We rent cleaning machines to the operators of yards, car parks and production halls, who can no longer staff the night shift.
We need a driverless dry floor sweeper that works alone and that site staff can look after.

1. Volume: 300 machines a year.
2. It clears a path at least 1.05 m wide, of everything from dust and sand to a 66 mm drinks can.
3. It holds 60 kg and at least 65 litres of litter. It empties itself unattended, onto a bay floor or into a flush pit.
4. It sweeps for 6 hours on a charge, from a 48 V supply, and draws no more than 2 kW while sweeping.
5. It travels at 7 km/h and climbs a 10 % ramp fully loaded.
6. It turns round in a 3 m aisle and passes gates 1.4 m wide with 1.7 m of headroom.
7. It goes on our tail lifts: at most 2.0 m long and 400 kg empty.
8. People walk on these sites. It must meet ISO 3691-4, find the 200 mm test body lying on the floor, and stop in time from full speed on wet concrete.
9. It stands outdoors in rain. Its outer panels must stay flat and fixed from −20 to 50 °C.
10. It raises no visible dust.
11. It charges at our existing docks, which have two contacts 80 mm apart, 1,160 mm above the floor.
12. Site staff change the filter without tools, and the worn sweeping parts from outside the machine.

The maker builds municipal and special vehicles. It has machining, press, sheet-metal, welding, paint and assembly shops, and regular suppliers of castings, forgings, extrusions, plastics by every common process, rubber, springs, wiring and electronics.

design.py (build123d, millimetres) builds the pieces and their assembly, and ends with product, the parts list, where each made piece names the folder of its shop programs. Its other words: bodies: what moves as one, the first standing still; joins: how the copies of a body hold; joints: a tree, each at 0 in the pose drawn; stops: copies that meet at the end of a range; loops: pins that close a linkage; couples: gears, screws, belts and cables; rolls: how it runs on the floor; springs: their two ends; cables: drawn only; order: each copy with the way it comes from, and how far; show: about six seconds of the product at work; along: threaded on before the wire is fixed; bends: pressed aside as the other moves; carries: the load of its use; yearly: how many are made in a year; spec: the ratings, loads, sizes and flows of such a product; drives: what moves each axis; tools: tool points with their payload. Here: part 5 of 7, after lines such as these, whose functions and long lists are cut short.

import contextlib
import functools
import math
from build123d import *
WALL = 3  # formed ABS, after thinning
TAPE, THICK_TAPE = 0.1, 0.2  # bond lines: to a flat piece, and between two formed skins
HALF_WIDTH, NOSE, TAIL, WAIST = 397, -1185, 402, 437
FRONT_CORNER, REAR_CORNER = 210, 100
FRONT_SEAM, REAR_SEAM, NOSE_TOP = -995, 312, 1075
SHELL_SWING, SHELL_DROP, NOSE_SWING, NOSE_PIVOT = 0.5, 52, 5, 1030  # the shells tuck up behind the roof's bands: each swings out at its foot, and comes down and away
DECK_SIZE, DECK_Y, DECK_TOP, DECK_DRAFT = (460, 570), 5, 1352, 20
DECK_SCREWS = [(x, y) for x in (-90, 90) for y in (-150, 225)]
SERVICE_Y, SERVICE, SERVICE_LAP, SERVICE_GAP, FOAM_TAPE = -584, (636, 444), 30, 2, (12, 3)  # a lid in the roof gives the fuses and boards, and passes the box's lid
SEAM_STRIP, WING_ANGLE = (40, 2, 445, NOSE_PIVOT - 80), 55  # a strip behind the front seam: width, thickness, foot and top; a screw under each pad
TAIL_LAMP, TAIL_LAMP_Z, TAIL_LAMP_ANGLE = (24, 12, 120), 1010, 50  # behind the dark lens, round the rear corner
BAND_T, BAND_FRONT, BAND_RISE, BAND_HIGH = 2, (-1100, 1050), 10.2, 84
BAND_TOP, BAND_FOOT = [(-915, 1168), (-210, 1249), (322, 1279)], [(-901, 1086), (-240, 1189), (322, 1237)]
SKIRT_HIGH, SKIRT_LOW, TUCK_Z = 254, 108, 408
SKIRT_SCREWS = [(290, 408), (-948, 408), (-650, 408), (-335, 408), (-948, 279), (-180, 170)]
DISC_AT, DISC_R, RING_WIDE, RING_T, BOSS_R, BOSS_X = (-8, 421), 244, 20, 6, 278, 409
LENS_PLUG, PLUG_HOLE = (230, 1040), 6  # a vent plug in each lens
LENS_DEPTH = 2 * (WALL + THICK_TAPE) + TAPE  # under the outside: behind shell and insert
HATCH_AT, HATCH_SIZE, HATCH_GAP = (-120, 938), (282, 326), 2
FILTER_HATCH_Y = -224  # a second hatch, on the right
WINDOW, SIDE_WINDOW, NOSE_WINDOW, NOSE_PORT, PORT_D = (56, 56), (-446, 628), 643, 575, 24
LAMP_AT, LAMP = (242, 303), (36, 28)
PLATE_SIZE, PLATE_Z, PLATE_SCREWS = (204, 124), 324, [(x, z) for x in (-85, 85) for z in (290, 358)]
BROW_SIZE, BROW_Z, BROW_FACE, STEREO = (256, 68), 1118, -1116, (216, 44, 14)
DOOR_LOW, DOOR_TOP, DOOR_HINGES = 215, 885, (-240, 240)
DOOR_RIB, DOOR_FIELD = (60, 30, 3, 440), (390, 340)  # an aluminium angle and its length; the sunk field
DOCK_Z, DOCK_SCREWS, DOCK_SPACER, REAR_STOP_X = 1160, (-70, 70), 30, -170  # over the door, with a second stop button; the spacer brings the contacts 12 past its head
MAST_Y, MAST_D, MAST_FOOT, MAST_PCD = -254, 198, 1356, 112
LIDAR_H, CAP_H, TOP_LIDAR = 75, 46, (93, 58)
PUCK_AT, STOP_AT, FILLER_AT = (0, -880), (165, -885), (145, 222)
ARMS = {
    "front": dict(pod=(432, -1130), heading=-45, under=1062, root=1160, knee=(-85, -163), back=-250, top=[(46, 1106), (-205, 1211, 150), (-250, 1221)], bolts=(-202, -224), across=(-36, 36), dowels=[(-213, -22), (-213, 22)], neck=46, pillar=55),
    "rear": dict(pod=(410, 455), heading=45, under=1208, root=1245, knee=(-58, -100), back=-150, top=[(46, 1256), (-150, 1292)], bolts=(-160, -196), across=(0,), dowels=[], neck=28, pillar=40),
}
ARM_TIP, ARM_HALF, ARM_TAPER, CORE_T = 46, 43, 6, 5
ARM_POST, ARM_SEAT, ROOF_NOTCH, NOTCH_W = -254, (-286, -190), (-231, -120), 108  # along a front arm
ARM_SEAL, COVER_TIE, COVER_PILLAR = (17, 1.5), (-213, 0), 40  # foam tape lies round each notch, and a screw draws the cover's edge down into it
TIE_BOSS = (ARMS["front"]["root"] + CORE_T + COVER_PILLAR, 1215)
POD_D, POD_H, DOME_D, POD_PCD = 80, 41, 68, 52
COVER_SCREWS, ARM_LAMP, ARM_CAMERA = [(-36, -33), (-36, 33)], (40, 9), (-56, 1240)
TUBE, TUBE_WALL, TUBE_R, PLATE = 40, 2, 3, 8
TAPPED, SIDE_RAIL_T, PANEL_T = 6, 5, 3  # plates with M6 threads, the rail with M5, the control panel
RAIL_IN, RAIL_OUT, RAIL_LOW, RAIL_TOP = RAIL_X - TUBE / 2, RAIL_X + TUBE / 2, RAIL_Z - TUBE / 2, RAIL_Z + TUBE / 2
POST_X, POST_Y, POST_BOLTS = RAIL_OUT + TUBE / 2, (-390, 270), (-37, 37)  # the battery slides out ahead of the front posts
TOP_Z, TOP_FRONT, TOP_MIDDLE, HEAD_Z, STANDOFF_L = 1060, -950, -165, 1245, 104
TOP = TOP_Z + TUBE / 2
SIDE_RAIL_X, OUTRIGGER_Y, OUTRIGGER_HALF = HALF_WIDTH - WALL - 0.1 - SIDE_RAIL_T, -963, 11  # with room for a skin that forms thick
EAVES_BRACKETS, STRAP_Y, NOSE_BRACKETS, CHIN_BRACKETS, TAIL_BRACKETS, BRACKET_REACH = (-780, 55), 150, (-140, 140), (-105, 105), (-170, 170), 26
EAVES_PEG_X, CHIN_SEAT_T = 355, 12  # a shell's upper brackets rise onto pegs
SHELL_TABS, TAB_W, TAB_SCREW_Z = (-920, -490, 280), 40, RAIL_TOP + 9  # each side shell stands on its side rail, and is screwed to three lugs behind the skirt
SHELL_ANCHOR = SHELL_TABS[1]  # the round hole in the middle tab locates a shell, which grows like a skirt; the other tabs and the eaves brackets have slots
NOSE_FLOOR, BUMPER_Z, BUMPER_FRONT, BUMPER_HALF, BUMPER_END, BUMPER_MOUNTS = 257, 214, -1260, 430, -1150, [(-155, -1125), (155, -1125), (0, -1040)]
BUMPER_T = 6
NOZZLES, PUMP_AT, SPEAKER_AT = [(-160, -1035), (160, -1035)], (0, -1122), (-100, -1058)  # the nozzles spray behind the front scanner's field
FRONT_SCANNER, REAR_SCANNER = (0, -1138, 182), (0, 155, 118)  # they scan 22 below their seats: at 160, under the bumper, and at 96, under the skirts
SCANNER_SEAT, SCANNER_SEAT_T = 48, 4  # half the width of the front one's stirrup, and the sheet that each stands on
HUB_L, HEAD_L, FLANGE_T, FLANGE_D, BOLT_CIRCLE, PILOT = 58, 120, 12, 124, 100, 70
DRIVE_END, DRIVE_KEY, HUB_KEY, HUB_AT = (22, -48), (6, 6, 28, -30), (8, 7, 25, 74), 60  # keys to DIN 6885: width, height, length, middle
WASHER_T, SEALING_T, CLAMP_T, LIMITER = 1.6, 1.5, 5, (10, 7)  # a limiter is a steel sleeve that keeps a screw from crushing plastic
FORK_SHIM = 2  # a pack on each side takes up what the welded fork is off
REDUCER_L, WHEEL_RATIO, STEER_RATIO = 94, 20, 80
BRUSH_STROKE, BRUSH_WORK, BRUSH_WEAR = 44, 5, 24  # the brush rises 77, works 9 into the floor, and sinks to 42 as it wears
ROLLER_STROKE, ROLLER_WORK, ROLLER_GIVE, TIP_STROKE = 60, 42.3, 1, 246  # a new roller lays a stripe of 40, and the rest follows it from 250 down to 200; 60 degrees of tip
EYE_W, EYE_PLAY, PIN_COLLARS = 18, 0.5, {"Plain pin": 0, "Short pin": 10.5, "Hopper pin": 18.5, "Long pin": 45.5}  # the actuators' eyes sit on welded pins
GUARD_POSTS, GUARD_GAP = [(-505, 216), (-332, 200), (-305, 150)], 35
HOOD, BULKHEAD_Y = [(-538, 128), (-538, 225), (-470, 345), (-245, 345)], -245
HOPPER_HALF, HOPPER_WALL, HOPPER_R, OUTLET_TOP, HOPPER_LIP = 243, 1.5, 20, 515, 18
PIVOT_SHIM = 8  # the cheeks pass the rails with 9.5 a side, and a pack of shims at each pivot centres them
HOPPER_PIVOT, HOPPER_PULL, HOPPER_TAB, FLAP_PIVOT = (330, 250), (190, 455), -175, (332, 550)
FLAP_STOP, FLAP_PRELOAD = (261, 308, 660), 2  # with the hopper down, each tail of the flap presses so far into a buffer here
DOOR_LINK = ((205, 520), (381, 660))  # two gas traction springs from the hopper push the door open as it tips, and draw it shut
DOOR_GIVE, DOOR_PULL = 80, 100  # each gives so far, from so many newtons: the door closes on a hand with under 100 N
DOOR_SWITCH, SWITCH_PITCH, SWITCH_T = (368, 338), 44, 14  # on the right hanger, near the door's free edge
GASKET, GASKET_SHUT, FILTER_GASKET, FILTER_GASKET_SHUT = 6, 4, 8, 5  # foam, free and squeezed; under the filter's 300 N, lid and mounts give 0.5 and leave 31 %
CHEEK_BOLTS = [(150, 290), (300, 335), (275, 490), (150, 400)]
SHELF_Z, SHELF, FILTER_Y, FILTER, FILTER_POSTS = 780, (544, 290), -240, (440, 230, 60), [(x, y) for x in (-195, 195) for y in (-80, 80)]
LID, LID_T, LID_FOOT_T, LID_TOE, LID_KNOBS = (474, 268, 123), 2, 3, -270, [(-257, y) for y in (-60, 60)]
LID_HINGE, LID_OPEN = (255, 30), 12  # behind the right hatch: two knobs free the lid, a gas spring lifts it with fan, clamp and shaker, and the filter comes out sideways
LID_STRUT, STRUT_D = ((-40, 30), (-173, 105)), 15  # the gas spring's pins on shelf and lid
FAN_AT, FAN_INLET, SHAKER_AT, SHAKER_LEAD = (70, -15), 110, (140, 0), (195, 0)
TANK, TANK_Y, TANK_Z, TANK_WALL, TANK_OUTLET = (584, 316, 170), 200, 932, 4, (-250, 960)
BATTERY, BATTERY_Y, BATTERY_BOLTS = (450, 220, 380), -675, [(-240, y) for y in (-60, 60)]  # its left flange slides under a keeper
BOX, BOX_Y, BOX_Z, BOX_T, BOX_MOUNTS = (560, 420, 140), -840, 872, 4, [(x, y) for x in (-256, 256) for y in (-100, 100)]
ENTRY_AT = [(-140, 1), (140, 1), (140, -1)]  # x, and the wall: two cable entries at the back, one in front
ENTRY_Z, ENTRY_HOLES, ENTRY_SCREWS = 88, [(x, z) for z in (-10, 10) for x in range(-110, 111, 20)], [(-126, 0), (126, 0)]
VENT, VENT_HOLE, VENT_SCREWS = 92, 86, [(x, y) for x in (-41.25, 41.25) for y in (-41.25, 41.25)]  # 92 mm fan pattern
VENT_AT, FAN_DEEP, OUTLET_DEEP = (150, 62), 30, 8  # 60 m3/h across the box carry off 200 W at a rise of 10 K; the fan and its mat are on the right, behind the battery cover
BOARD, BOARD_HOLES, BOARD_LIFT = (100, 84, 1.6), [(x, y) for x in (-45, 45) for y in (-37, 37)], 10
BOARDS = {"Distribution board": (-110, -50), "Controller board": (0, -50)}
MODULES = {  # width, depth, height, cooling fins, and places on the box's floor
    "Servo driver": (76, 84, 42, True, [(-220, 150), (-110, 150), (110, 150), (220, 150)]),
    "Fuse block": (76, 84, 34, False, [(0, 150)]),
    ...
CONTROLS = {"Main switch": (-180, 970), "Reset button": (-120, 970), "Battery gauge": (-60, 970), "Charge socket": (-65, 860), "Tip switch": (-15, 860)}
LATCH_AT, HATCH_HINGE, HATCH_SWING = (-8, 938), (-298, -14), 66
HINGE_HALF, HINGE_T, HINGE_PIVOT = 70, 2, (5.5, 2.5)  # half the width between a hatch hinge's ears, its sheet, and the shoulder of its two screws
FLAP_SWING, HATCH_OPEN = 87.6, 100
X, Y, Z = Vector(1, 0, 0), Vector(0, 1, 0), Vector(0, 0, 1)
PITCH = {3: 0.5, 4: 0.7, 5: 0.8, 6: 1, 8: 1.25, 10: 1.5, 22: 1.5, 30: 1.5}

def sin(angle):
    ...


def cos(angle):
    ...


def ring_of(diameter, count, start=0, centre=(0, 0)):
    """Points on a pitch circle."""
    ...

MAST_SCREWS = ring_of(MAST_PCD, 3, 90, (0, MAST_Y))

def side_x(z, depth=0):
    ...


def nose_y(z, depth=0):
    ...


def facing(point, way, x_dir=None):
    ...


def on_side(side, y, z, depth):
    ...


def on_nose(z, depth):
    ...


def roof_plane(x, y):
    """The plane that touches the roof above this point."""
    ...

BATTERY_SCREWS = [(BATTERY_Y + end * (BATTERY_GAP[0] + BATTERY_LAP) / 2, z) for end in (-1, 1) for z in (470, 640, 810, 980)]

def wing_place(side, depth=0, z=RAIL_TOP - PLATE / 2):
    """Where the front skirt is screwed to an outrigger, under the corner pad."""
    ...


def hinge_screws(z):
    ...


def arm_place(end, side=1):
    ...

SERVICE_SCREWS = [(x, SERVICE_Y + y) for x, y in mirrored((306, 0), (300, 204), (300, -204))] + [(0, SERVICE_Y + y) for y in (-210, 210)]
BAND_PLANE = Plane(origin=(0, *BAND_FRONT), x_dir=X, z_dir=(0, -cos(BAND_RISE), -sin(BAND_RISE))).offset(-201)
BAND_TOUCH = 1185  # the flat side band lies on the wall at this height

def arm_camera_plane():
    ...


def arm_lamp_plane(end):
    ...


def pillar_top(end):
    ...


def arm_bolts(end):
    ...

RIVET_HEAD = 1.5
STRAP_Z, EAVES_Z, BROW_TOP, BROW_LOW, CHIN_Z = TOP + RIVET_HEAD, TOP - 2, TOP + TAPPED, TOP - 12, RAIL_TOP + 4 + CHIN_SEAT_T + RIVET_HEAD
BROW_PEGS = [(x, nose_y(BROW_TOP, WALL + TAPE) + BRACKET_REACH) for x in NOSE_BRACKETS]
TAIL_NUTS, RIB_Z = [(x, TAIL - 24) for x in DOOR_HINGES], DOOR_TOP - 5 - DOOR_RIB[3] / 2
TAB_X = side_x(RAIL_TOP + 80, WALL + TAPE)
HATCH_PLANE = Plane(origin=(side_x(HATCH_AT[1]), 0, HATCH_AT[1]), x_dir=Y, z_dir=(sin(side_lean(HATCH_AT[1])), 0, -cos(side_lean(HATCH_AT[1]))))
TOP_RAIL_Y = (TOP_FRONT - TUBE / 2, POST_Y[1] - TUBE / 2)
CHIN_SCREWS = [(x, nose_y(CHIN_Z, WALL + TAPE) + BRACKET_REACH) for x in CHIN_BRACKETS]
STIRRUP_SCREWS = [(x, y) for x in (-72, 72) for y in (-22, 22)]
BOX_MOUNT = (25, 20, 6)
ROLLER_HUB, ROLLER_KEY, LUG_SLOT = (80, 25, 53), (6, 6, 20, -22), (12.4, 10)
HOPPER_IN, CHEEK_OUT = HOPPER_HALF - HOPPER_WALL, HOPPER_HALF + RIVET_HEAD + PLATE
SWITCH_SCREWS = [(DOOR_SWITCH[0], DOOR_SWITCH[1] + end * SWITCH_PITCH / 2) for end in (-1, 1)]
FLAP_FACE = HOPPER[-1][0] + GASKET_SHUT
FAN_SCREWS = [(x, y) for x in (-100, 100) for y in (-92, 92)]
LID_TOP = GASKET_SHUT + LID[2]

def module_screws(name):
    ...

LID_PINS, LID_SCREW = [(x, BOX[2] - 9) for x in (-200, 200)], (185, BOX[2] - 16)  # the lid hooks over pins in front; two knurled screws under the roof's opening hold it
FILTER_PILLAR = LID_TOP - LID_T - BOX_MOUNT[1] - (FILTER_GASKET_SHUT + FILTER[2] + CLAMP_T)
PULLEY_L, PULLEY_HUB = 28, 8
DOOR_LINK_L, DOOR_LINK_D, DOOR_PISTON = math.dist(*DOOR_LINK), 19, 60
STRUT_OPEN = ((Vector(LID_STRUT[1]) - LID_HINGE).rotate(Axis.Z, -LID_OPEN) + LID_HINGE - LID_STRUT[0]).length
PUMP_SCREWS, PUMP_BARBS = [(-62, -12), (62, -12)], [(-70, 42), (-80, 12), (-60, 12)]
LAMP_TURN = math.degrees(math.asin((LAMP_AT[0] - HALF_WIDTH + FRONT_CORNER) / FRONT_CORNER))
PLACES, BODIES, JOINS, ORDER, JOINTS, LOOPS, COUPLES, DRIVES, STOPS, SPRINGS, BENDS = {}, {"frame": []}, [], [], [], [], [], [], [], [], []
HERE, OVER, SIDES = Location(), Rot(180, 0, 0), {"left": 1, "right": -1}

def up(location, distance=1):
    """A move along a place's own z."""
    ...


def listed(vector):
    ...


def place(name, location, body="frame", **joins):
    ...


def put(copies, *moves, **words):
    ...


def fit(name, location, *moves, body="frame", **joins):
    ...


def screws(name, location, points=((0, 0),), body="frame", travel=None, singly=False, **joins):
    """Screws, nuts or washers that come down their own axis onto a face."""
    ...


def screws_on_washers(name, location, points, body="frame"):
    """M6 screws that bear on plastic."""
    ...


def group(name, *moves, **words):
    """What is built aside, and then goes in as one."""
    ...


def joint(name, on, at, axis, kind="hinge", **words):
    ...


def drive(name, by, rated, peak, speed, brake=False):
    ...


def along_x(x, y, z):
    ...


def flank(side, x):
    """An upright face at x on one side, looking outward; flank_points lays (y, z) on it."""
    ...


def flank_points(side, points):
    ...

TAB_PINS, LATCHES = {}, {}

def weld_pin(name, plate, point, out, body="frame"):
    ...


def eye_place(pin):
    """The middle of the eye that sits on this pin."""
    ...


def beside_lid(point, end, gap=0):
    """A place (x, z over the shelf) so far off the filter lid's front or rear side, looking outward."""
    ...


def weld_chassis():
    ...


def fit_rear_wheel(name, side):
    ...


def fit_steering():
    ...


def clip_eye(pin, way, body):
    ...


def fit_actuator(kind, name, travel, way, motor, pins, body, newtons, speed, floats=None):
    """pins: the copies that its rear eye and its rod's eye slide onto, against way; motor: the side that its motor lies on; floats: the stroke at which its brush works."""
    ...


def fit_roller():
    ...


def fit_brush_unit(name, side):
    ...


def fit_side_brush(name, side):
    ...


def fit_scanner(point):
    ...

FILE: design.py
def fit_scanners():
    with group("front scanner", -60 * Z):
        fit("Scanner stirrup", Pos(*FRONT_SCANNER))
        fit_scanner(FRONT_SCANNER)
    screws("Cap screw M5x10", Pos(*FRONT_SCANNER[:2], NOSE_FLOOR - SCANNER_SEAT_T) * OVER, STIRRUP_SCREWS)
    fit_scanner(REAR_SCANNER)


def fit_hopper():
    body, pulls, links = "hopper", [], []
    for k, side in enumerate(SIDES.values()):
        fit("Flanged bush", facing((side * RAIL_IN, *HOPPER_PIVOT), -side * X), -15 * side * X, press=f"Hopper hanger-{k + 1}")
    fit("Mouth seal", Pos(0, BULKHEAD_Y + 2, 0), 20 * Y, glue="Bulkhead-1")
    with group("hopper", 650 * Y):
        floor = fit("Hopper floor", HERE, body=body)
        hopper = fit("Hopper back", HERE, 40 * Z, body=body, weld=floor)
        baffle = fit("Hopper baffle", HERE, 500 * X, body=body, weld=floor)
        for name, side in SIDES.items():
            out, points = side * X, flank_points(side, CHEEK_BOLTS)
            wall = fit("Hopper side", Pos(side * (HOPPER_HALF - HOPPER_WALL / 2), 0, 0), 20 * out, body=body, weld=[floor, hopper, baffle])
            screws("Rivet nut", flank(side, HOPPER_HALF), points, body, 20, crimp=wall)
            with group(f"{name} cheek", 20 * out):
                cheek = fit("Hopper cheek", Pos(side * (CHEEK_OUT - PLATE / 2), 0, 0), body=body)
                for pins, point in ((pulls, HOPPER_PULL), (links, DOOR_LINK[0])):
                    pins.append(weld_pin("Hopper pin", cheek, (side * CHEEK_OUT, *point), out, body))
            screws("Button screw M6x25", flank(side, CHEEK_OUT), points, body)
        with group("hopper flap", 110 * Y):
            flap = fit("Hopper flap", HERE, body="hopper flap")
            seal = fit("Outlet seal", Pos(0, FLAP_FACE - GASKET, 0), -80 * Y, body="hopper flap", glue=flap)
        for side in SIDES.values():
            fit("Shoulder screw 10x10", facing((side * CHEEK_OUT, *FLAP_PIVOT), side * X), 30 * side * X, body=body)
    joint(body, "frame", (0, *HOPPER_PIVOT), -X)
    for pull, pin, (name, side) in zip(pulls, links, SIDES.items()):
        out, pivot = side * X, facing((side * CHEEK_OUT, *HOPPER_PIVOT), side * X)
        fit("Pivot shim", pivot, -60 * Z, body=body)
        fit("Shoulder screw 10x20", pivot, 40 * out, body=body)
        fit("Thin nut M8", pivot * Pos(0, 0, -PLATE) * OVER, -20 * out, body=body)
        fit_actuator("Tip actuator", f"{name} tipper", (0, TIP_STROKE), out, Z, (TAB_PINS["hopper", side], pull), body, 2000, 20)
        eye, link = eye_place(pin).position, f"{name} door link"
        far = Vector(eye.X, *DOOR_LINK[1])
        spring = [place("Door link", facing(eye, far - eye, X), link), place("Door link rod", facing(far, far - eye, X), link + " rod")]
        put(spring, 34 * out, 300 * Z)
        clip_eye(pin, out, body)
        joint(link, body, eye, X)
        joint(link + " rod", link, far, (far - eye).normalized(), "slide", range=[0, DOOR_GIVE], holds_by="load")
        STOPS.extend({"joint": link + " rod", "at": end, "between": spring} for end in (0, DOOR_GIVE))
        LOOPS.append({"between": [link + " rod", "door"], "at": listed(far), "axis": [1, 0, 0]})
    joint("hopper flap", body, (0, *FLAP_PIVOT), X, range=[0, FLAP_SWING], holds_by=["Flap buffer-1", flap], after={"left tipper rod": TIP_STROKE})
    STOPS.extend([{"joint": "hopper flap", "at": 0, "between": [seal, hopper]}, {"joint": "hopper flap", "at": FLAP_SWING, "between": [flap, links[0]]}])


FAN_Z, KNOB_TURNS = SHELF_Z + LID_TOP, 6 * 360


def fit_filter():
    at, body = lambda z: Pos(0, FILTER_Y, z), "filter lid"
    top, fan = SHELF_Z + FILTER_GASKET_SHUT + FILTER[2], at(FAN_Z) * Pos(*FAN_AT)
    for gasket in ("Filter gasket", "Lid gasket"):
        fit(gasket, at(SHELF_Z), 70 * Z, glue="Filter shelf-1")
    screws("Lid spacer", at(SHELF_Z), LID_KNOBS, travel=15, glue="Filter shelf-1")
    fit("Filter", at(top - FILTER[2]), 12 * Z, -520 * X)
    with group("filter head", 130 * Z):
        fit("Filter clamp", at(top), body=body)
        fit("Shaker", at(top + CLAMP_T) * Pos(*SHAKER_AT), 20 * Z, body=body)
        screws("Cap screw M5x10", at(top + CLAMP_T + 4) * Pos(*SHAKER_AT), [(-40, 0), (40, 0)], body)
        screws("Filter pillar", at(top + CLAMP_T), FILTER_POSTS, body, 15)
        put([place("Box buffer", at(FAN_Z - LID_T) * Pos(*point) * OVER, body) for point in FILTER_POSTS], 25 * Z)
        with group("filter lid", 130 * Z):
            lid = fit("Filter lid", at(SHELF_Z), body=body)
            fit("Lid end", at(SHELF_Z), 40 * X, body=body, weld=lid)
            foot = fit("Lid foot", at(SHELF_Z), -40 * X, body=body, weld=lid)
            pull = weld_pin("Hopper pin", lid, beside_lid(LID_STRUT[1], -1).position, -Y, body)
            fit("Grommet", at(FAN_Z) * Pos(*SHAKER_LEAD), 10 * Z, body=body, snap=lid)
            by = [place("Fan housing", fan, body), place("Fan impeller", fan, "fan")]
            put(by, 20 * Z)
            screws("Cap screw M5x16", fan * Pos(0, 0, 3), FAN_SCREWS, body)
            screws("Lock nut M5", fan * Pos(0, 0, -LID_T) * OVER, FAN_SCREWS, body, 15)
        screws_on_washers("Button screw M6x10", at(FAN_Z), FILTER_POSTS, body)
    for k, end in enumerate((1, -1)):
        fit("Flanged bush", beside_lid(LID_HINGE, end, 1 + PLATE), 15 * end * Y, press=f"Lid lug-{k + 1}")
        fit("Nut M8", beside_lid(LID_HINGE, end, -LID_T) * OVER, 40 * X, body=body)
        fit("Shoulder screw 10x10", beside_lid(LID_HINGE, end), 30 * end * Y, body=body)
    pins = (TAB_PINS["lid"], pull)
    low, high = [eye_place(pin).position for pin in pins]
    strut = [place("Lid strut", facing(high, low - high, Y), "lid strut"), place("Lid strut rod", facing(low, low - high, Y), "lid strut rod")]
    put(strut, -34 * Y)
    for pin, on in zip(pins, ("frame", body)):
        clip_eye(pin, -Y, on)
    knobs = {f"{end} lid knob": at(SHELF_Z + GASKET_SHUT + LID_FOOT_T) * Pos(*point) for end, point in zip(("front", "rear"), LID_KNOBS)}
    for knob, seat in knobs.items():
        screws("Star knob", seat, body=knob, travel=15)
        joint(knob, "frame", seat.position, Z, "screw", pitch=PITCH[6], range=[0, KNOB_TURNS], comes_out=True)
    joint(body, "frame", beside_lid(LID_HINGE, 1).position, Y, range=[0, LID_OPEN], holds_by=strut, after=dict.fromkeys(knobs, KNOB_TURNS))
    joint("lid strut", body, high, Y)
    joint("lid strut rod", "lid strut", low, (low - high).normalized(), "slide")
    LOOPS.append({"between": ["lid strut rod", "frame"], "at": listed(low), "axis": [0, 1, 0]})
    STOPS.extend([{"joint": body, "at": 0, "between": [foot, "Lid spacer-1"]}, {"joint": body, "at": LID_OPEN, "between": strut}])
    joint("fan", body, fan.position, Z)
    drive("fan", by, 1, 2, 15000)


def fit_water_and_bumper():
    fit("Pump", Pos(*PUMP_AT, RAIL_TOP + 4), 20 * Z)
    screws("Cap screw M4x8", Pos(*PUMP_AT, RAIL_TOP + 8), PUMP_SCREWS)
    fit("Speaker", Pos(*SPEAKER_AT, NOSE_FLOOR + 4), 20 * Z)
    screws("Cap screw M4x6", Pos(*SPEAKER_AT, NOSE_FLOOR + 6), ring_of(84, 2), singly=True)
    put([place("Nozzle", Pos(*point, NOSE_FLOOR)) for point in NOZZLES], -25 * Z)
    screws("Thin nut M10", Pos(0, 0, NOSE_FLOOR + 4), NOZZLES, travel=20)
    put([place("Bumper buffer", Pos(*point, BUMPER_Z + BUMPER_T / 2)) for point in BUMPER_MOUNTS], -30 * Z)
    for point, side in zip(BUMPER_MOUNTS, (-1, 1, 1)):
        fit("Lock nut M8", Pos(*point, NOSE_FLOOR + 4), 25 * Z, 60 * side * X)
    with group("bumper", -20 * Z):
        bar = fit("Bumper bar", Pos(0, 0, BUMPER_Z))
        fit("Contact edge", Pos(0, 0, BUMPER_Z), -130 * Y, glue=bar)
    under, points = Pos(0, 0, BUMPER_Z - BUMPER_T / 2) * OVER, [(x, -y) for x, y in BUMPER_MOUNTS]
    screws("Large washer", under, points, travel=10)
    screws("Hexagon bolt M8x16", under * Pos(0, 0, 2), points)


def panel_place(point):
    return flank(1, RAIL_OUT) * Pos(*point)


def hatch_place(side):
    """The right hatch, with its hinge and latch, is the left one turned about."""
    return HERE if side > 0 else Pos(0, FILTER_HATCH_Y + HATCH_AT[0], 0) * Rot(0, 0, 180)


def fit_panel_unit(name, seat):
    unit = fit(name, seat, up(seat, 45))
    screws("Panel nut", seat * Pos(0, 0, -PANEL_T) * OVER, travel=45)
    return unit


def fit_upper_frame():
    foot_top = RAIL_TOP + PLATE
    with group("upper frame", 900 * Z):
        rails, posts, tubes = [], [], []
        for side in SIDES.values():
            x = side * POST_X
            rails.append(fit("Top rail", facing((x, TOP_RAIL_Y[1], TOP_Z), -Y, X), *[50 * side * X] * (side < 0), weld=tubes))
            tubes = tubes or [fit("Top tube", along_x(-RAIL_OUT, y, TOP_Z), -50 * X, weld=rails[0]) for y in (TOP_FRONT, TOP_MIDDLE)]
            for name, y, way in zip(("Front post", "Rear post"), POST_Y, (-Z, Y)):
                posts.append(fit(name, Pos(x, y, foot_top), 50 * way, weld=rails[-1]))
                fit("Post foot", Pos(x, y, RAIL_TOP), -30 * Z, weld=posts[-1])
            stop = Pos(side * FLAP_STOP[0], *FLAP_STOP[1:])
            fit("Flap lug", stop * Pos(0, -BOX_MOUNT[1] - PLATE / 2, 0) * Rot(0, 0, 90 - 90 * side), -30 * side * X, weld=posts[-1])
            fit("Flap buffer", stop * Rot(90, 0, 0), 25 * Y)
            screws("Thin nut M6", stop * Rot(90, 0, 0) * Pos(0, 0, BOX_MOUNT[1] + PLATE), travel=15)
            seat = arm_place("front", side)
            post = fit("Arm post", Pos((seat * Pos(ARM_POST, 0, 0)).position.X, TOP_FRONT, TOP), 30 * Z, weld=tubes[0])
            seat = seat * Pos(0, 0, ARMS["front"]["root"] - PLATE)
            screws("Dowel 6x12", seat, ARMS["front"]["dowels"], press=fit("Arm seat", seat, 30 * Z, weld=post))
        post = fit("Mast post", Pos(0, TOP_MIDDLE, TOP), 30 * Z, weld=tubes[1])
        fit("Mast plate", HERE, 30 * Z, weld=post)
        screws("Dowel 6x40", Pos(0, 0, BROW_LOW - 10), BROW_PEGS, press=fit("Brow plate", HERE, 30 * Z, weld=tubes[0]))
        fit("Stop bracket", Location(roof_plane(*STOP_AT)), 30 * Y, weld=tubes[0])
        fit("Tail plate", HERE, 30 * Z, weld=posts[1::2])
        tray = fit("Tank tray", HERE, 360 * Y, weld=rails)
        fit("Box tray", HERE, -100 * Z, -350 * Y, weld=rails)
        fit("Control panel", HERE, -30 * X, weld=rails[0])
        fit("Latch plate", hatch_place(-1) * panel_place(LATCH_AT), 30 * X, weld=posts[2])
        for rail, side in zip(rails, SIDES.values()):
            for y in EAVES_BRACKETS:
                peg = Pos(side * EAVES_PEG_X, y, TOP) * Rot(0, 0, 90 - 90 * side)
                screws("Dowel 6x20", peg * Pos(0, 0, TAPPED) * OVER, press=fit("Eaves lug", peg, 30 * Z, weld=rail))
            screws("Rivet nut", Pos(side * POST_X, STRAP_Y, TOP), travel=20, crimp=rail)
        screws("Rivet nut", Pos(0, 0, TANK_Z), TAIL_NUTS, travel=20, crimp=tray)
    feet = [(side * POST_X, y + dy) for side in SIDES.values() for y in POST_Y for dy in POST_BOLTS]
    screws("Hexagon bolt M10x30", Pos(0, 0, foot_top), feet, singly=True)
    for foot, along in zip(feet, 4 * POST_BOLTS):
        fit("Lock nut M10", Pos(*foot, RAIL_TOP - PLATE) * OVER, -16 * Z, 0.8 * along * Y, 80 * Z)
    fit("Battery", Pos(0, BATTERY_Y, RAIL_TOP + TAPPED), -660 * X)
    screws("Cap screw M6x10", Pos(0, BATTERY_Y, RAIL_TOP + TAPPED + 4), BATTERY_BOLTS)
    screws("Standoff", Pos(0, 0, HEAD_Z), DECK_SCREWS + MAST_SCREWS, travel=20)
    screws("Cap screw M6x16", Pos(0, 0, HEAD_Z - TAPPED) * OVER, [(x, -y) for x, y in DECK_SCREWS + MAST_SCREWS], singly=True)
    for name, point in CONTROLS.items():
        fit_panel_unit(name, panel_place(point))
    for side in SIDES.values():
        LATCHES[side] = fit_panel_unit("Push latch", hatch_place(side) * panel_place(LATCH_AT))
    hanger = flank(-1, RAIL_IN + PLATE)
    fit("Door switch", hanger * Pos(*flank_points(-1, [DOOR_SWITCH])[0]), -40 * X)
    screws("Cap screw M4x20", hanger * Pos(0, 0, SWITCH_T), flank_points(-1, SWITCH_SCREWS))
    with group("tank", 9 * Z, 380 * Y):
        tank = fit("Tank", Pos(0, TANK_Y, TANK_Z))
        fit("Strainer", facing((TANK_OUTLET[0], TANK_Y - TANK[1] / 2, TANK_OUTLET[1]), -Y), -50 * Y, weld=tank)  # spin-welded
        fit("Tank grommet", Pos(*FILLER_AT, TANK_Z + TANK[2]), 15 * Z, snap=tank)
    fit("Tank strap", Pos(0, STRAP_Y, 0), 30 * Z)
    screws("Cap screw M6x16", Pos(0, STRAP_Y, STRAP_Z + 2), [(side * POST_X, 0) for side in SIDES.values()])


ENTRIES = [facing((x, BOX_Y + end * BOX[1] / 2, BOX_Z + ENTRY_Z), end * Y, -end * X) for x, end in ENTRY_AT]


def fit_electronics():
    at = lambda z: Pos(0, BOX_Y, BOX_Z + z)
    vents = [at(0) * flank(side, BOX[0] / 2) * Pos(-VENT_AT[0], VENT_AT[1]) for side in SIDES.values()]
    with group("electronics box", 20 * Z, -480 * Y):
        box = fit("Box", at(0))
        walls = [fit(f"{name.title()} box side", at(0) * Pos(side * (BOX[0] - BOX_T) / 2, 0, 0), 20 * side * X, weld=box) for name, side in SIDES.items()]
        put([place("Box buffer", at(0) * Pos(*point) * OVER) for point in BOX_MOUNTS], -20 * Z)
        screws("Button screw M6x8", at(BOX_T), BOX_MOUNTS)
        for name, (*_, places) in MODULES.items():
            screws(name, at(BOX_T), places, travel=150)
        screws("Cap screw M3x6", at(BOX_T + 2), [point for name in MODULES for point in module_screws(name)])
        for name, point in BOARDS.items():
            screws("Board pillar", at(BOX_T) * Pos(*point), BOARD_HOLES, travel=10)
            fit(name, at(BOX_T + BOARD_LIFT) * Pos(*point), 150 * Z)
            screws("Cap screw M3x6", at(BOX_T + BOARD_LIFT + BOARD[2]) * Pos(*point), BOARD_HOLES)
        for entry in ENTRIES:
            fit("Entry plate", entry, up(entry, 20))
            screws("Cap screw M4x16", entry * Pos(0, 0, 5), ENTRY_SCREWS)
            screws("Lock nut M4", entry * Pos(0, 0, -BOX_T) * OVER, ENTRY_SCREWS, travel=10)
        fit("Outlet filter", vents[0], 20 * X, glue=walls[0])
        screws("Dowel 4x16", at(0) * facing((0, BOX_T + 2 - BOX[1] / 2, 0), -Y, X), LID_PINS, press=box)
    screws("Lock nut M6", at(-BOX_MOUNT[1] - 2) * OVER, BOX_MOUNTS, travel=20)
    fit("Box fan", vents[1], -60 * X)
    screws("Cap screw M4x35", vents[1] * Pos(0, 0, FAN_DEEP), VENT_SCREWS)
    with group("box lid", -5 * Y, 18 * Z, 260 * Y, 120 * Z):
        lid = fit("Box lid", at(0))
        fit("Box gasket", at(BOX[2] + GASKET_SHUT - GASKET), -40 * Z, glue=lid)
    for side in SIDES.values():
        screws("Knurled screw", at(0) * flank(side, BOX[0] / 2 + 2), flank_points(side, [LID_SCREW]), travel=10)


def fit_brackets(name, shell, heels, way):
    return [fit(name, heel, way, glue=shell) for heel in heels]


def sealed_screw(name, seat):
    screws("Sealing washer", seat, travel=10)
    screws(name, seat * Pos(0, 0, 0.85 * SEALING_T))


def screw_lid(seats):
    for seat in seats:
        sealed_screw("Button screw M5x12", seat * Pos(0, 0, SERVICE_GAP + WALL))


def fit_hatch(side, shell):
    here, body = hatch_place(side), "hatch" if side > 0 else "filter hatch"
    plane, out = Plane(here * Location(HATCH_PLANE)), side * X
    axis = plane.from_local_coords(HATCH_HINGE)
    with group(f"{body} hinge", -30 * out):
        hinge = fit("Hatch hinge", Location(plane), glue=shell)
        leaf = fit("Hatch leaf", Location(plane), -30 * plane.y_dir, body=body)
        for end in (1, -1):
            ear = facing(axis + plane.z_dir * end * HINGE_HALF, plane.z_dir * -end)
            screws("Hinge screw", ear, travel=12)
            screws("Thin nut M4", ear * Pos(0, 0, -HINGE_T) * OVER, travel=10)
    hatch = fit("Hatch", here, 20 * out, body=body, glue=leaf)
    strike = fit("Latch strike", here * on_side(1, *LATCH_AT, WALL + TAPE), -20 * out, body=body, glue=hatch)
    joint(body, "frame", axis, plane.z_dir, range=[0, HATCH_OPEN], holds_by="hand")  # shut, it is held by the latch's magnet
    STOPS.extend([{"joint": body, "at": 0, "between": [strike, LATCHES[side]]}, {"joint": body, "at": HATCH_OPEN, "between": [leaf, shell]}])


def fit_side(name, side):
    out, hand, inside = side * X, Rot(0, 0, 90 - 90 * side), WALL + TAPE
    front, rear = [Vector(side * side_x(z), y, z) for y, z in ((FRONT_SEAM, NOSE_TOP - 10), (TAIL, DOCK_Z - 10))]
    with group(f"{name} shell", -13 * Z, 5 * out - SHELL_DROP * Z, 150 * out, turn={"at": listed(front), "axis": listed((rear - front).normalized()), "angle": -side * SHELL_SWING}):
        shell = fit(f"{name.title()} shell", HERE)
        insert = fit(f"{name.title()} insert", HERE, -20 * out, glue=shell)
        lens = fit(f"{name.title()} lens", HERE, -20 * out, glue=insert)
        plug = on_side(side, *LENS_PLUG, LENS_DEPTH - TAPE)
        fit("Vent plug", plug, up(plug, 15), snap=lens)
        fit("Range sensor", on_side(side, *SIDE_WINDOW, inside), -20 * out, glue=shell)
        corner = Plane(on_side(side, TAIL - REAR_CORNER, TAIL_LAMP_Z, REAR_CORNER))
        beam = corner.z_dir * cos(TAIL_LAMP_ANGLE) + Y * sin(TAIL_LAMP_ANGLE)
        fit("Tail lamp", facing(corner.origin, corner.y_dir, beam), -20 * beam, glue=lens)
        fit(f"{name.title()} seam strip", HERE, -20 * out, glue=shell)
        for y in SHELL_TABS:
            fit("Shell tab" if y == SHELL_ANCHOR else "Slotted tab", facing((side * TAB_X, y, RAIL_TOP), -side * Y, out), -20 * out, glue=shell)
        fit_brackets("Eaves bracket", shell, [Pos(side * side_x(EAVES_Z, inside), y, EAVES_Z) * hand * OVER for y in EAVES_BRACKETS], -20 * out)
        fit_hatch(side, shell)
        seats = [on_side(side, *point, 0) * Pos(0, 0, 0.05) for point in BATTERY_SCREWS if side < 0]
        for seat in seats:
            fit("Service nut", seat, up(seat, 15), crimp=shell)
    screws("Button screw M5x8", flank(side, SIDE_RAIL_X + 2), [(side * y, TAB_SCREW_Z) for y in SHELL_TABS])
    with group(f"{name} skirt", 120 * out):  # it comes off with its disc, and opens wheel, roller and belt
        skirt, disc = fit(f"{name.title()} skirt", HERE), flank(side, BOSS_X + TAPE) * Pos(side * DISC_AT[0], DISC_AT[1])
        rim = fit("Disc ring", disc, 20 * out, glue=skirt)
        fit("Side disc", disc * Pos(0, 0, RING_T), 20 * out, glue=rim)
    screws("Button screw M5x8", flank(side, HALF_WIDTH), flank_points(side, SKIRT_SCREWS))
    if seats:
        fit("Battery cover", HERE, 30 * out)
        screw_lid(seats)


def nose_heel(x, z):
    return Pos(x, nose_y(z, WALL + TAPE), z) * Rot(0, 0, -90)


def fit_nose():
    inside = WALL + TAPE
    lamp_y = NOSE + FRONT_CORNER * (1 - cos(LAMP_TURN))
    with group("front skirt", -220 * Y):
        skirt = fit("Front skirt", HERE)
        for side in SIDES.values():
            fit("Head lamp", facing((side * LAMP_AT[0], lamp_y, LAMP_AT[1]), -Y, side * X), 30 * Y, glue=skirt)
    front = facing((0, NOSE, PLATE_Z), -Y, X)
    fit("Plate spacer", front, -20 * Y)
    fit("Front plate", front * Pos(0, 0, 8), -20 * Y)
    screws("Button screw M4x20", front * Pos(0, -PLATE_Z, 10), PLATE_SCREWS)
    for side in SIDES.values():
        screws("Button screw M4x12", wing_place(side))
    for name, side in SIDES.items():
        fit(f"{name.title()} pad", HERE, 90 * (side * X - Y), glue=skirt)
    fit("Nose strip", HERE, -20 * Y, glue=skirt)
    with group("nose shell", -8.5 * Y - 33 * Z, -260 * Y, turn={"at": [0, FRONT_SEAM - 45, NOSE_PIVOT], "axis": [1, 0, 0], "angle": -NOSE_SWING}):  # it gives the pump and the box
        shell = fit("Nose shell", HERE)
        fit("Range sensor", on_nose(NOSE_WINDOW, inside), 20 * Y, glue=shell)
        fit("Nose camera", on_nose(NOSE_PORT, inside), 20 * Y, glue=shell)
        for x, y in CHIN_SCREWS:
            chin = fit("Chin bracket", nose_heel(x, CHIN_Z), 20 * Y, glue=shell)
            screws("Rivet nut", Pos(x, y, CHIN_Z) * OVER, travel=20, crimp=chin)
        fit_brackets("Brow bracket", shell, [nose_heel(x, BROW_LOW) * OVER for x in NOSE_BRACKETS], 20 * Y)
    screws("Cap screw M6x35", Pos(0, 0, RAIL_TOP) * OVER, [(x, -y) for x, y in CHIN_SCREWS], travel=250)


def fit_tail():
    heel, door = lambda x, z: Pos(x, TAIL - WALL - TAPE, z) * Rot(0, 0, 90), "door"
    outside, inside = facing((0, TAIL, 0), Y, -X), facing((0, TAIL - WALL, 0), -Y, X)
    with group("tail", 110 * Y):
        shell = fit("Rear panel", HERE)
        fit_brackets("Plain bracket", shell, [heel(x, HEAD_Z + 2) * OVER for x in TAIL_BRACKETS], -20 * Y)
        fit("Dock spacer", outside * Pos(0, DOCK_Z), 20 * Y)
        fit("Dock contacts", outside * Pos(0, DOCK_Z, DOCK_SPACER), 20 * Y)
        screws_on_washers("Cap screw M6x45", inside, [(x, DOCK_Z) for x in DOCK_SCREWS])
        stop = outside * Pos(-REAR_STOP_X, DOCK_Z)
        put([place("Stop button", stop), place("Stop button head", stop)], 55 * Y)
        screws("Panel nut", inside * Pos(REAR_STOP_X, DOCK_Z), travel=50)
        leaf = fit("Rear door", HERE, -30 * Z, body=door)
        reach = TAIL - WALL - TAPE
        tuck = Vector(0, math.sqrt(reach**2 - (TUCK_Z - DOOR_SWITCH[1]) ** 2), DOOR_SWITCH[1] - TUCK_Z)
        fit("Door magnet", facing(tuck + (-RAIL_IN - PLATE - SWITCH_T / 2, 0, TUCK_Z), -tuck, X), -20 * Y, body=door, glue=leaf)
        for x, (name, side) in zip(reversed(DOOR_HINGES), SIDES.items()):
            fit("Hinge bracket", Pos(x, 0, 0), -20 * Y)
            rib = facing((x + side * DOOR_RIB[0] / 2, TAIL - WALL, RIB_Z), side * Z, -side * X)
            fit(f"{name.title()} rib", rib, -40 * Y, body=door, glue=leaf)
            at = facing((x, TAIL, DOOR_TOP), Y, -Z)
            put([place("Hinge fixed leaf", at), place("Hinge moving leaf", at, door)], 20 * Y)
        for body, z in (("frame", DOOR_TOP + 18), (door, DOOR_TOP - 18)):
            screws("Countersunk screw M6x25", outside * Pos(0, 0, 7), hinge_screws(z), body)
            screws("Lock nut M6", inside * Pos(0, 0, 3), hinge_screws(z), body, 15)
    screws("Cap screw M6x20", Pos(0, 0, TANK_Z + RIVET_HEAD + 3), TAIL_NUTS, travel=340)
    for side in SIDES.values():
        leg = facing((side * (DOOR_HINGES[1] + DOOR_RIB[0] / 2), *DOOR_LINK[1]), side * X)
        fit("Nut M8", leg * Pos(0, 0, -DOOR_RIB[2]) * OVER, -40 * Y, 200 * side * X, body=door)
        fit("Shoulder screw 10x20", leg, 60 * side * X, body=door)
    screws("Cap screw M6x8", Pos(0, TAIL - WALL - TAPE - BRACKET_REACH, HEAD_Z + 2), [(x, 0) for x in TAIL_BRACKETS])
    joint(door, "frame", (0, TAIL + 8, DOOR_TOP), X)

def fit_arms(end):
    for name, side in SIDES.items():
        arm, at = ARMS[end], arm_place(end, side)
        with group(f"{end} {name} arm", 6 * Z, 10 * Plane(at).x_dir, 80 * Z):
            fit(f"{end.title()} core", at)
            pod = at * Pos(0, 0, arm["under"])
            put([place("Pod", pod), place("Pod dome", pod)], -20 * Z)
            screws("Cap screw M4x12", pod * Pos(0, 0, CORE_T), ring_of(POD_PCD, 3))
        screws("Cap screw M6x12", at * Pos(0, 0, arm["root"] + CORE_T), arm_bolts(end))
        if end == "front":
            screws("Cover pillar", at * Pos(*COVER_TIE, arm["root"] + CORE_T), travel=10)


def fit_top():
    posts = [(end, name, side) for end in ARMS for name, side in SIDES.items()]
    fit_arms("rear")
    with group("roof", 160 * Z):
        roof = fit("Roof", HERE)
        puck, stop = Location(roof_plane(*PUCK_AT)), Location(roof_plane(*STOP_AT))
        fit("Antenna", puck, up(puck, 20))
        fit("Roof grommet", Pos(*FILLER_AT, DECK_TOP), 15 * Z, snap=roof)
        seats = [Location(roof_plane(*point).offset(0.05)) for point in SERVICE_SCREWS]
        for seat in seats:
            fit("Service nut", seat, up(seat, 15), crimp=roof)
        screws("Antenna nut", puck * Pos(0, 0, -WALL - 0.03) * OVER, travel=15)
        fit("Mast base", HERE, 80 * Z, glue=roof)  # bedded in sealant
        fit_brackets("Roof bracket", roof, [nose_heel(x, BROW_TOP) for x in NOSE_BRACKETS], 20 * Y - 20 * Z)
        band = fit("Front band", HERE, up(Location(BAND_PLANE), 220), glue=roof)  # the bands are taped to the roof alone, and lap the shells as drip edges
        housing = fit("Brow housing", HERE, -40 * Y, glue=band)
        fit("Stereo camera", facing((0, BROW_FACE + STEREO[2] + 1, BROW_Z), -Y, X), -20 * Y, glue=housing)
        for name, side in SIDES.items():
            fit("Side band", on_side(side, 0, BAND_TOUCH, -BAND_T / 2 - TAPE) * Rot(0, 90 - 90 * side, 0), 20 * side * X, glue=roof)
            fit(f"{name.title()} arm seal", HERE, 20 * Z, glue=roof)
    screws_on_washers("Button screw M6x16", Pos(0, 0, DECK_TOP), DECK_SCREWS)
    put([place("Stop button", stop), place("Stop button head", stop)], up(stop, 55))
    fit("Panel nut", stop * Pos(0, 0, -WALL - 0.2 - CLAMP_T) * OVER, up(stop, -50), 150 * Y, 250 * Z)  # through the service opening
    with group("service lid", 30 * Z):
        lid = fit("Service lid", HERE)
        fit("Service seal", HERE, -20 * Z, glue=lid)
    screw_lid(seats)
    fit("Filler neck", Pos(*FILLER_AT, TANK_Z + TANK[2] - 10), 280 * Z, press=["Tank grommet-1", "Roof grommet-1"])
    fit("Filler cap", Pos(*FILLER_AT, DECK_TOP + 12), 20 * Z)
    fit_arms("front")
    fit("Rear band", facing((0, TAIL + TAPE, (BAND_TOP[2][1] + BAND_FOOT[2][1]) / 2), Y, -X), 20 * Y, glue="Rear panel-1")
    for end, name, side in posts:
        at = arm_place(end, side)
        with group(f"{end} {name} cover", 120 * Z):
            cover = fit(f"{end.title()} {name} cover", at)
            screws(f"{end.title()} pillar", at * Pos(0, 0, pillar_top(end)) * OVER, COVER_SCREWS, travel=12)
            lamp = at * Location(arm_lamp_plane(end))
            fit("Arm lamp", lamp, up(lamp, 15), glue=cover)
            if end == "rear":
                eye = arm_camera_plane()
                eye = at * facing((eye.origin.X, side * eye.origin.Y, eye.origin.Z), (eye.z_dir.X, side * eye.z_dir.Y, 0))
                fit("Arm camera", eye, up(eye, 20), glue=cover)
        screws("Cap screw M4x10", at * Pos(0, 0, ARMS[end]["under"]) * OVER, COVER_SCREWS)
        if end == "front":
            sealed_screw("Button screw M5x20", at * Pos(*COVER_TIE, TIE_BOSS[1]))
    cap = MAST_FOOT + LIDAR_H
    screws("Limiter", Pos(0, 0, MAST_FOOT - LIMITER[1]), MAST_SCREWS, travel=15)
    fit("Ring lidar", Pos(0, MAST_Y, MAST_FOOT), 20 * Z)
    with group("mast head", 20 * Z):
        fit("Lidar cap", Pos(0, MAST_Y, cap))
        fit("Top lidar", Pos(0, MAST_Y, cap + CAP_H), 20 * Z)
        screws("Cap screw M4x16", Pos(0, MAST_Y, cap + CAP_H - 8) * OVER, ring_of(50, 3, -30))
    screws("Cap screw M6x140", Pos(0, 0, cap + CAP_H), MAST_SCREWS)


weld_chassis()
for hand_name, hand_side in SIDES.items():
    fit_rear_wheel(hand_name, hand_side)
fit_steering()
fit_roller()
for hand_name, hand_side in SIDES.items():
    fit_brush_unit(hand_name, hand_side)
fit_scanners()
fit_hopper()
fit_filter()
fit_water_and_bumper()
fit_upper_frame()
fit_electronics()
fit_tail()
fit_top()
for hand_name, hand_side in SIDES.items():
    fit_side(hand_name, hand_side)
fit_nose()
for hand_name, hand_side in SIDES.items():
    fit_side_brush(hand_name, hand_side)
HANGING = {f"{unit} float": 0 for unit in ("roller", *SIDES)}  # a raised lift hangs at the end of its slot
LINKED = {f"{side} door link rod": 0 for side in SIDES}  # the door links stay drawn in while nothing is caught in the door
RIDING = {"roller float": ROLLER_GIVE, **{f"{side} float": BRUSH_WORK for side in SIDES}}


# ---------------------------------------------------------------- what is made, and what is bought
STEEL, STRONG_STEEL, SHEET_ALUMINIUM, BAR_ALUMINIUM = "mild steel S235", "structural steel S355", "aluminium 5052-H32", "aluminium 6061-T6"
WHITE, GREY, BLACK, FRAME_BLACK = "white plastic", "#55585c plastic", "black plastic", "#26282b paint"
MADE = [  # material, finish, pieces
    (STEEL, FRAME_BLACK, ["Rail", "Cross tube", "Tie tube", "Steering deck", "Nose plate", "Battery tray", "Drive plate", "Chamber wall", "Link hanger", "Hopper hanger", "Actuator tab", "Tipper tab",
                          "Post seat", "Seat gusset", "Flap lug", "Outrigger", "Side rail", "Hood", "Chute", "Bulkhead", "Tower wall", "Dust slide", "Filter shelf", "Lid lug", "Filter lid", "Lid end", "Lid foot", "Top rail", "Top tube", "Front post", "Rear post", "Post foot",
                          "Arm post", "Arm seat", "Mast post", "Mast plate", "Brow plate", "Tail plate", "Tank tray", "Box tray", "Control panel", "Fork crown", "Fork leg", "Left carrier", "Right carrier", "Swing plate", "Brush link",
                          "Drive arm", "Idler arm", "Idler plate", "Idler bridge", "Seal bar", "Hopper cheek", "Tank strap", "Filter clamp", "Hinge bracket", "Stop bracket", "Scanner shelf", "Battery keeper",
                          "Shell lug", "Eaves lug", "Chin seat", "Latch plate"]),
    (STEEL, "#6b6e70 paint", ["Wheel guard", "Scanner stirrup"]),
    (STRONG_STEEL, "#6b6e70 paint", ["Bumper bar"]),
    (STRONG_STEEL, FRAME_BLACK, ["Kingpin", "Arm hub", "Link boss", "Swing hub", "Swing pin", *PIN_COLLARS]),
    (STRONG_STEEL, "white paint", ["Front core", "Rear core"]),
    ("steel C45", "zinc steel", ["Rear axle", "Wheel hub", "Front axle", "Pivot shaft", "Drive hub", "Idler hub", "Brush hub"]),
    ("free-cutting steel 11SMnPb30", "zinc steel", ["Axle sleeve"]),
    ("stainless steel 304", "stainless steel", ["Balance spring", "Swing spring"]),
    ("galvanised steel DX51D", "zinc steel", ["Long strip", "Short strip", "Lap plate"]),
    (BAR_ALUMINIUM, "aluminium", ["Hub housing", "Head housing", "Roller housing", "Standoff", "Lidar cap", "Left rib", "Right rib", "Shell tab", "Slotted tab"]),
    (SHEET_ALUMINIUM, "aluminium", ["Plain bracket", "Eaves bracket", "Chin bracket", "Brow bracket", "Roof bracket", "Box", "Left box side", "Right box side", "Box lid", "Hopper flap"]),
    (SHEET_ALUMINIUM, "white paint", ["Front plate"]),
    ("acetal (POM)", BLACK, ["Pivot bush", "Plate spacer", "Dock spacer"]),
    ("ABS", WHITE, ["Left shell", "Right shell", "Nose shell", "Rear panel", "Roof", "Service lid", "Battery cover", "Hatch", "Side disc"]),
    ("ABS", GREY, ["Left skirt", "Right skirt", "Front skirt", "Rear door"]),
    ("ABS", BLACK, ["Left insert", "Right insert", "Front band", "Belt guard"]),
    ("PC", "#14100f plastic", ["Left lens", "Right lens"]),
    ("acrylic", BLACK, ["Side band", "Rear band"]),
    ("acrylic", "#20a8d8 plastic", ["Disc ring"]),
    ("TPU", WHITE, ["Left pad", "Right pad", "Nose strip"]),
    ("ABS", WHITE, ["Front left cover", "Front right cover", "Rear left cover", "Rear right cover", "Mast base"]),
    ("ABS", "#4a4c50 plastic", ["Brow housing"]),
    ("stainless steel 304", "stainless steel", ["Hopper floor", "Hopper back", "Hopper baffle", "Hopper side", "Hatch leaf", "Hatch hinge"]),
    ("HDPE", WHITE, ["Tank"]),
    ("rubber NR", "#5a1f1a rubber", ["Front flap", "Rear flap", "Side flap", "Hood lip", "Lap lip"]),
    ("foam", "black foam", ["Mouth seal", "Outlet seal", "Filter gasket", "Lid gasket", "Box gasket"]),
    ("FR4", "green", ["Distribution board", "Controller board"]),
]
SCREWS = {"Cap screw": "ISO4762", "Button screw": "ISO7380", "Countersunk screw": "ISO10642", "Hexagon bolt": "ISO4017", "Set screw": "ISO4026",
          "Lock nut": "ISO10511", "Nut": "ISO4032", "Thin nut": "ISO4035", "Dowel": "ISO2338"}


def thread(male, d, start, end, points=((0, 0),), pitch=None):
    return [{"male": male, "d": d, "pitch": pitch or PITCH[d], "from": listed((*p, start)), "to": listed((*p, end))} for p in points]


def tapped(*sizes):
    return thread(False, *sizes)


def stud(*sizes):
    return thread(True, *sizes)


def bought(name, material, finish, grams, threads=None, **words):
    return {"bought": name, "material": material, "finish": finish, "grams": grams, **({"threads": threads} if threads else {}), **words}


def gearing(kind, motor, ratio, rating, grams):
    reducer = f"planetary reducer {ratio}:1, 94 mm flange, keyed hollow output 22"
    return {
        f"{kind} reducer housing": bought(reducer, "aluminium and steel", "dark grey paint", 2600, tapped(10, 0, -20, ring_of(BOLT_CIRCLE, 4, 45)) + tapped(motor["screw"], -REDUCER_L, 16 - REDUCER_L, ring_of(motor["circle"], 4, 45))),
        f"{kind} reducer output": bought(reducer, "steel", "steel", 850),
        f"{kind} reducer input": bought(reducer, "steel", "steel", 200),
        f"{kind} motor": bought(rating, "aluminium and steel", "black paint", grams[0]),
        f"{kind} motor shaft": bought(rating, "steel", "steel", grams[1]),
    }


def pair(name, parts):
    """The parts of one bought unit: material, finish, grams and threads of each."""
    return {part: bought(name, *words) for part, words in parts.items()}


def panel_part(name, finish, grams):
    return bought(name, "PA6", finish, grams, stud(22, 0, -14, [(0, 0)], 1))


def side_thread(d, start, end):
    return [{"male": False, "d": d, "pitch": PITCH[d], "from": [0, start, PULLEY_HUB / 2], "to": [0, end, PULLEY_HUB / 2]}]


BEARING_STEEL = ("bearing steel 100Cr6", "ground steel")
MODULE_KINDS = {
    "Servo driver": ("servo driver 48 V 25 A, 60 A peak, CANopen, with safe stop 1, safe torque off and safe brake output", 330),
    "Fuse block": ("two-pole distribution block 58 V, with 100 A main fuse and eight branch fuses", 310),
    "Contactor": ("contactor 48 V 150 A, 24 V coil, with mirror contact", 430),
    "Precharge relay": ("precharge relay 48 V, 24 V coil, with 22 ohm resistor", 90),
    "Safety relay": ("safety controller 24 V with speed monitor and CAN, eight outputs, for two scanners with field switching, stop buttons, contact edge, door switch and hold-to-run switch", 220),
    "Converter 24 V": ("DC converter 48 V to 24 V 600 W", 420),
    "Branch fuses": ("four-way mini blade fuse block 32 V with return bar: fuses of 20, 5, 3 and 1 A", 70),
    "Converter 12 V": ("DC converter 48 V to 12 V 240 W", 280),
    "Brush driver": ("two-channel brushless driver 48 V 6 A, CAN", 210),
    "Actuator driver": ("seven-channel motor driver 24 V 8 A, CAN", 240),
    "Fan driver": ("brushless driver 48 V 12 A, CAN", 190),
    "Computer": ("fanless navigation computer 12 V 60 W, with voice interface", 1400),
    "Ethernet switch": ("Ethernet switch 12 V 70 W, 8 ports, with power over Ethernet", 260),
    "Router": ("4G and Wi-Fi router 12 V 6 W", 180),
    "Satellite receiver": ("RTK satellite receiver with inertial unit 12 V 3 W", 140),
}
BOUGHT = {
    **{name: {"bought": f"{code} {name.split()[-1]}"} for name in PLACES for kind, code in SCREWS.items() if name.startswith(kind)},
    **{f"Shoulder screw 10x{length}": bought(f"shoulder screw 10 x {length}, M8, ISO 7379, 12.9", "alloy steel 12.9", "blackened steel", 14 + 0.6 * length, stud(8, -2.8, -13)) for length in (10, 20, 30)},
    "Hinge screw": bought("slotted pan head screw with shoulder DIN 923 M4 x 2.5", "stainless steel 303", "stainless steel", 1.9, stud(4, 0, -5)),
    "Knurled screw": bought("knurled thumb screw DIN 464 M4 x 8", "stainless steel 303", "stainless steel", 8, stud(4, 0, -8)),
    **pair(f"gas spring 6/{STRUT_D}, 200 N, stroke 50, with two 10 mm eyes, {STRUT_OPEN:.0f} long", {"Lid strut": ("steel", "black paint", 110), "Lid strut rod": ("steel", "chrome", 65)}),
    "Lid spacer": bought("round spacer M6 x 4, bore 6.4, outside 10, steel", "mild steel", "zinc steel", 1.5),
    "Star knob": bought("star knob 32, M6x12 stud, DIN 6336", "PA6 and steel", BLACK, 14, stud(6, 0, -12)),
    "Fork shim": bought(f"pack of shim washers 10.5 x 30, {FORK_SHIM} mm in all", "steel", "steel", 10),
    "Pivot shim": bought(f"pack of shim washers 10.2 x 20, {PIVOT_SHIM} mm in all", "stainless steel", "stainless steel", 15),
    **pair(f"gas traction spring 6/{DOOR_LINK_D}, {DOOR_PULL} N, stroke {DOOR_GIVE}, with two screwed 10 mm eyes, 220 to 230 long", {"Door link": ("steel", "black paint", 220), "Door link rod": ("steel", "chrome", 80)}),
    **{f"{name.title()} seam strip": bought("self-adhesive PVC strip {} x {}".format(*SEAM_STRIP), "PVC", BLACK, 70) for name in SIDES},
    "Thumb screw": bought("knurled thumb screw M8 x 30, with collar, head 30 x 18", "stainless steel 303", "stainless steel", 62, stud(8, 0, -30)),
    "Panel nut": bought("hex lock nut M22x1, 26 across flats, 2.5 high", "brass", "nickel", 4.7, tapped(22, 0, 2.5, [(0, 0)], 1)),
    "Antenna nut": bought("hex lock nut M16x1.5, 19 across flats, 2.8 high", "brass", "nickel", 3, tapped(16, 0, 2.8, [(0, 0)], 1.5)),
    "Bearing nut": bought("bearing lock nut KM6, M30x1.5, self-locking", "steel", "steel", 43, tapped(30, 0, 7)),
    "Rivet nut": bought("blind rivet nut M6, flat head, sheet 0.5-3, steel", "zinc steel", "zinc steel", 4.3, tapped(6, -7.5, -14)),
    "Service nut": bought("slotted rivet nut M5 for plastics, head 12, 8 mm hole", "aluminium", "aluminium", 1.3, tapped(5, 1.9, -10)),
    "Sealing washer": bought("EPDM sealing washer M5, 12 x 1.5", "rubber", "black rubber", 0.2),
    "Service seal": bought("self-adhesive EPDM foam tape {} x {}, 2.1 m".format(*FOAM_TAPE), "foam", "black foam", 9),
    "Axle washer": bought("shaft end washer M10, 40 x 4, hardened", "steel C45", "zinc steel", 37),
    "Wide washer": bought("large or penny washer ISO7093 M6, 18 x 1.6, zinc steel", "mild steel", "zinc steel", 2.8),
    "Large washer": bought("large or penny washer ISO7093 M8, 24 x 2, zinc steel", "mild steel", "zinc steel", 6),
    "Limiter": bought("round spacer M6 x 7, bore 6.4, outside 10, steel", "mild steel", "zinc steel", 2.5),
    "Board pillar": bought("hexagon pillar M3 x 10 with a 6 mm stud", "brass", "brass", 2.2, stud(3, 0, -6) + tapped(3, BOARD_LIFT, BOARD_LIFT - 6)),
    "Guard pillar": bought("hexagon pillar M6 x 35 with a 6 mm stud", "steel", "zinc steel", 22, stud(6, 0, -6) + tapped(6, GUARD_GAP, GUARD_GAP - 12)),
    **{f"{end.title()} pillar": bought(f"hexagon pillar M4 x {arm['pillar']} with a 10 mm self-tapping stud", "brass", "brass", round(0.34 * arm["pillar"]),
                                       stud(4, 0, -10, [(0, 0)], -1.4) + tapped(4, arm["pillar"], arm["pillar"] - 8)) for end, arm in ARMS.items()},
    "Cover pillar": bought(f"hexagon pillar M5 x {COVER_PILLAR} with a 4.5 mm stud", "stainless steel 303", "stainless steel", 16, stud(5, 0, -4.5) + tapped(5, COVER_PILLAR, COVER_PILLAR - 10)),
    **{f"{name.title()} arm seal": bought("self-adhesive EPDM foam tape {} x {}, 0.3 m".format(*ARM_SEAL), "foam", "white foam", 1) for name in SIDES},
    "Filter pillar": bought(f"hexagon pillar M6 x {FILTER_PILLAR} with a 5 mm stud", "steel", "zinc steel", 21, stud(6, 0, -CLAMP_T) + tapped(6, FILTER_PILLAR, FILTER_PILLAR - 22)),
    **{name: bought("parallel key DIN6885 A {} x {} x {}, steel C45".format(*key), "steel C45", "bright steel", 7) for name, key in (("Drive key", DRIVE_KEY), ("Hub key", HUB_KEY), ("Roller key", ROLLER_KEY))},
    "Fitted screw": bought("shoulder screw 8 x 40, M6, ISO 7379, 12.9", "alloy steel 12.9", "blackened steel", 22, stud(6, -2.5, -11)),
    "Axle circlip": bought("shaft circlip DIN 471 30 x 1.5, groove 28.6 x 1.6", "spring steel", "blackened spring steel", 3.2),
    "Roller circlip": bought("shaft circlip DIN 471 20 x 1.2, groove 19 x 1.3", "spring steel", "blackened spring steel", 1.3),
    "Pin circlip": bought("shaft circlip DIN 471 10 x 1, groove 9.6 x 1.1", "spring steel", "blackened spring steel", 0.43),
    "Flanged bush": bought("flanged plain bush 10 x 12 x 9, flange 18, plastic", "filled pa6 with solid lubricant", "dark grey plastic", 0.7),
    "Slot bush": bought("flanged plain bush 10 x 12 x 18, flange 20, bronze", "sintered bronze", "brass", 6),
    "Shaft seal": bought("rotary shaft seal 40 x 62 x 7, type A, nbr", "rubber", "black rubber", 27),
    **pair("ball bearing 6206-2RS, 30 x 62 x 16", {"Hub bearing inner ring": (*BEARING_STEEL, 70), "Hub bearing outer ring": (*BEARING_STEEL, 130)}),
    **pair("ball bearing 6204-2RS, 20 x 47 x 14", {"Small bearing inner ring": (*BEARING_STEEL, 36), "Small bearing outer ring": (*BEARING_STEEL, 70)}),
    **pair("tapered roller bearing 30206 J2, 30 x 62 x 17.25", {"Taper bearing inner ring": (*BEARING_STEEL, 154), "Taper bearing outer ring": (*BEARING_STEEL, 76)}),
    "Bumper buffer": bought("anti-vibration mount 40 x 40, M8 male and female", "steel plates bonded to an elastic core", "black rubber", 101, stud(8, 40, 63) + tapped(8, 0, 9)),
    "Flap buffer": bought("rubber bump stop 25 x 20 on an M6 stud, 55 Shore A", "rubber NR", "black rubber", 20, stud(6, 20, 38)),
    "Box buffer": bought("anti-vibration mount 25 x 20, M6 male and female", "steel plates bonded to an elastic core", "black rubber", 28, stud(6, 20, 38) + tapped(6, 0, 7)),
    "Door buffer": bought("tube end plug with buffer, for tube 40 x 40 x 2", "rubber", "black rubber", 35),
    **{name: bought(f"push-in pipe grommet for 32 mm tube, 38 mm hole, {wall} mm wall, EPDM", "rubber", "black rubber", 6) for name, wall in (("Tank grommet", TANK_WALL), ("Roof grommet", WALL))},
    "Vent plug": bought("push-in vent plug, 6 mm hole, 3 mm wall, head 12", "rubber", "#8a8d90 rubber", 0.4),
    "Grommet": bought("push-in cable grommet, 12 mm hole, 2 mm wall", "rubber", "black rubber", 1),
    **pair("hinge 60 x 60 with stainless pin, for M6", {"Hinge fixed leaf": ("zinc die-cast", "black powder coated", 125), "Hinge moving leaf": ("zinc die-cast", "black powder coated", 83)}),
    **pair("solid rubber drive wheel 260 x 80, block tread, four holes on 100", {"Rear tyre": ("rubber", "black rubber", 2700), "Rear rim": ("steel", "black paint", 1900)}),
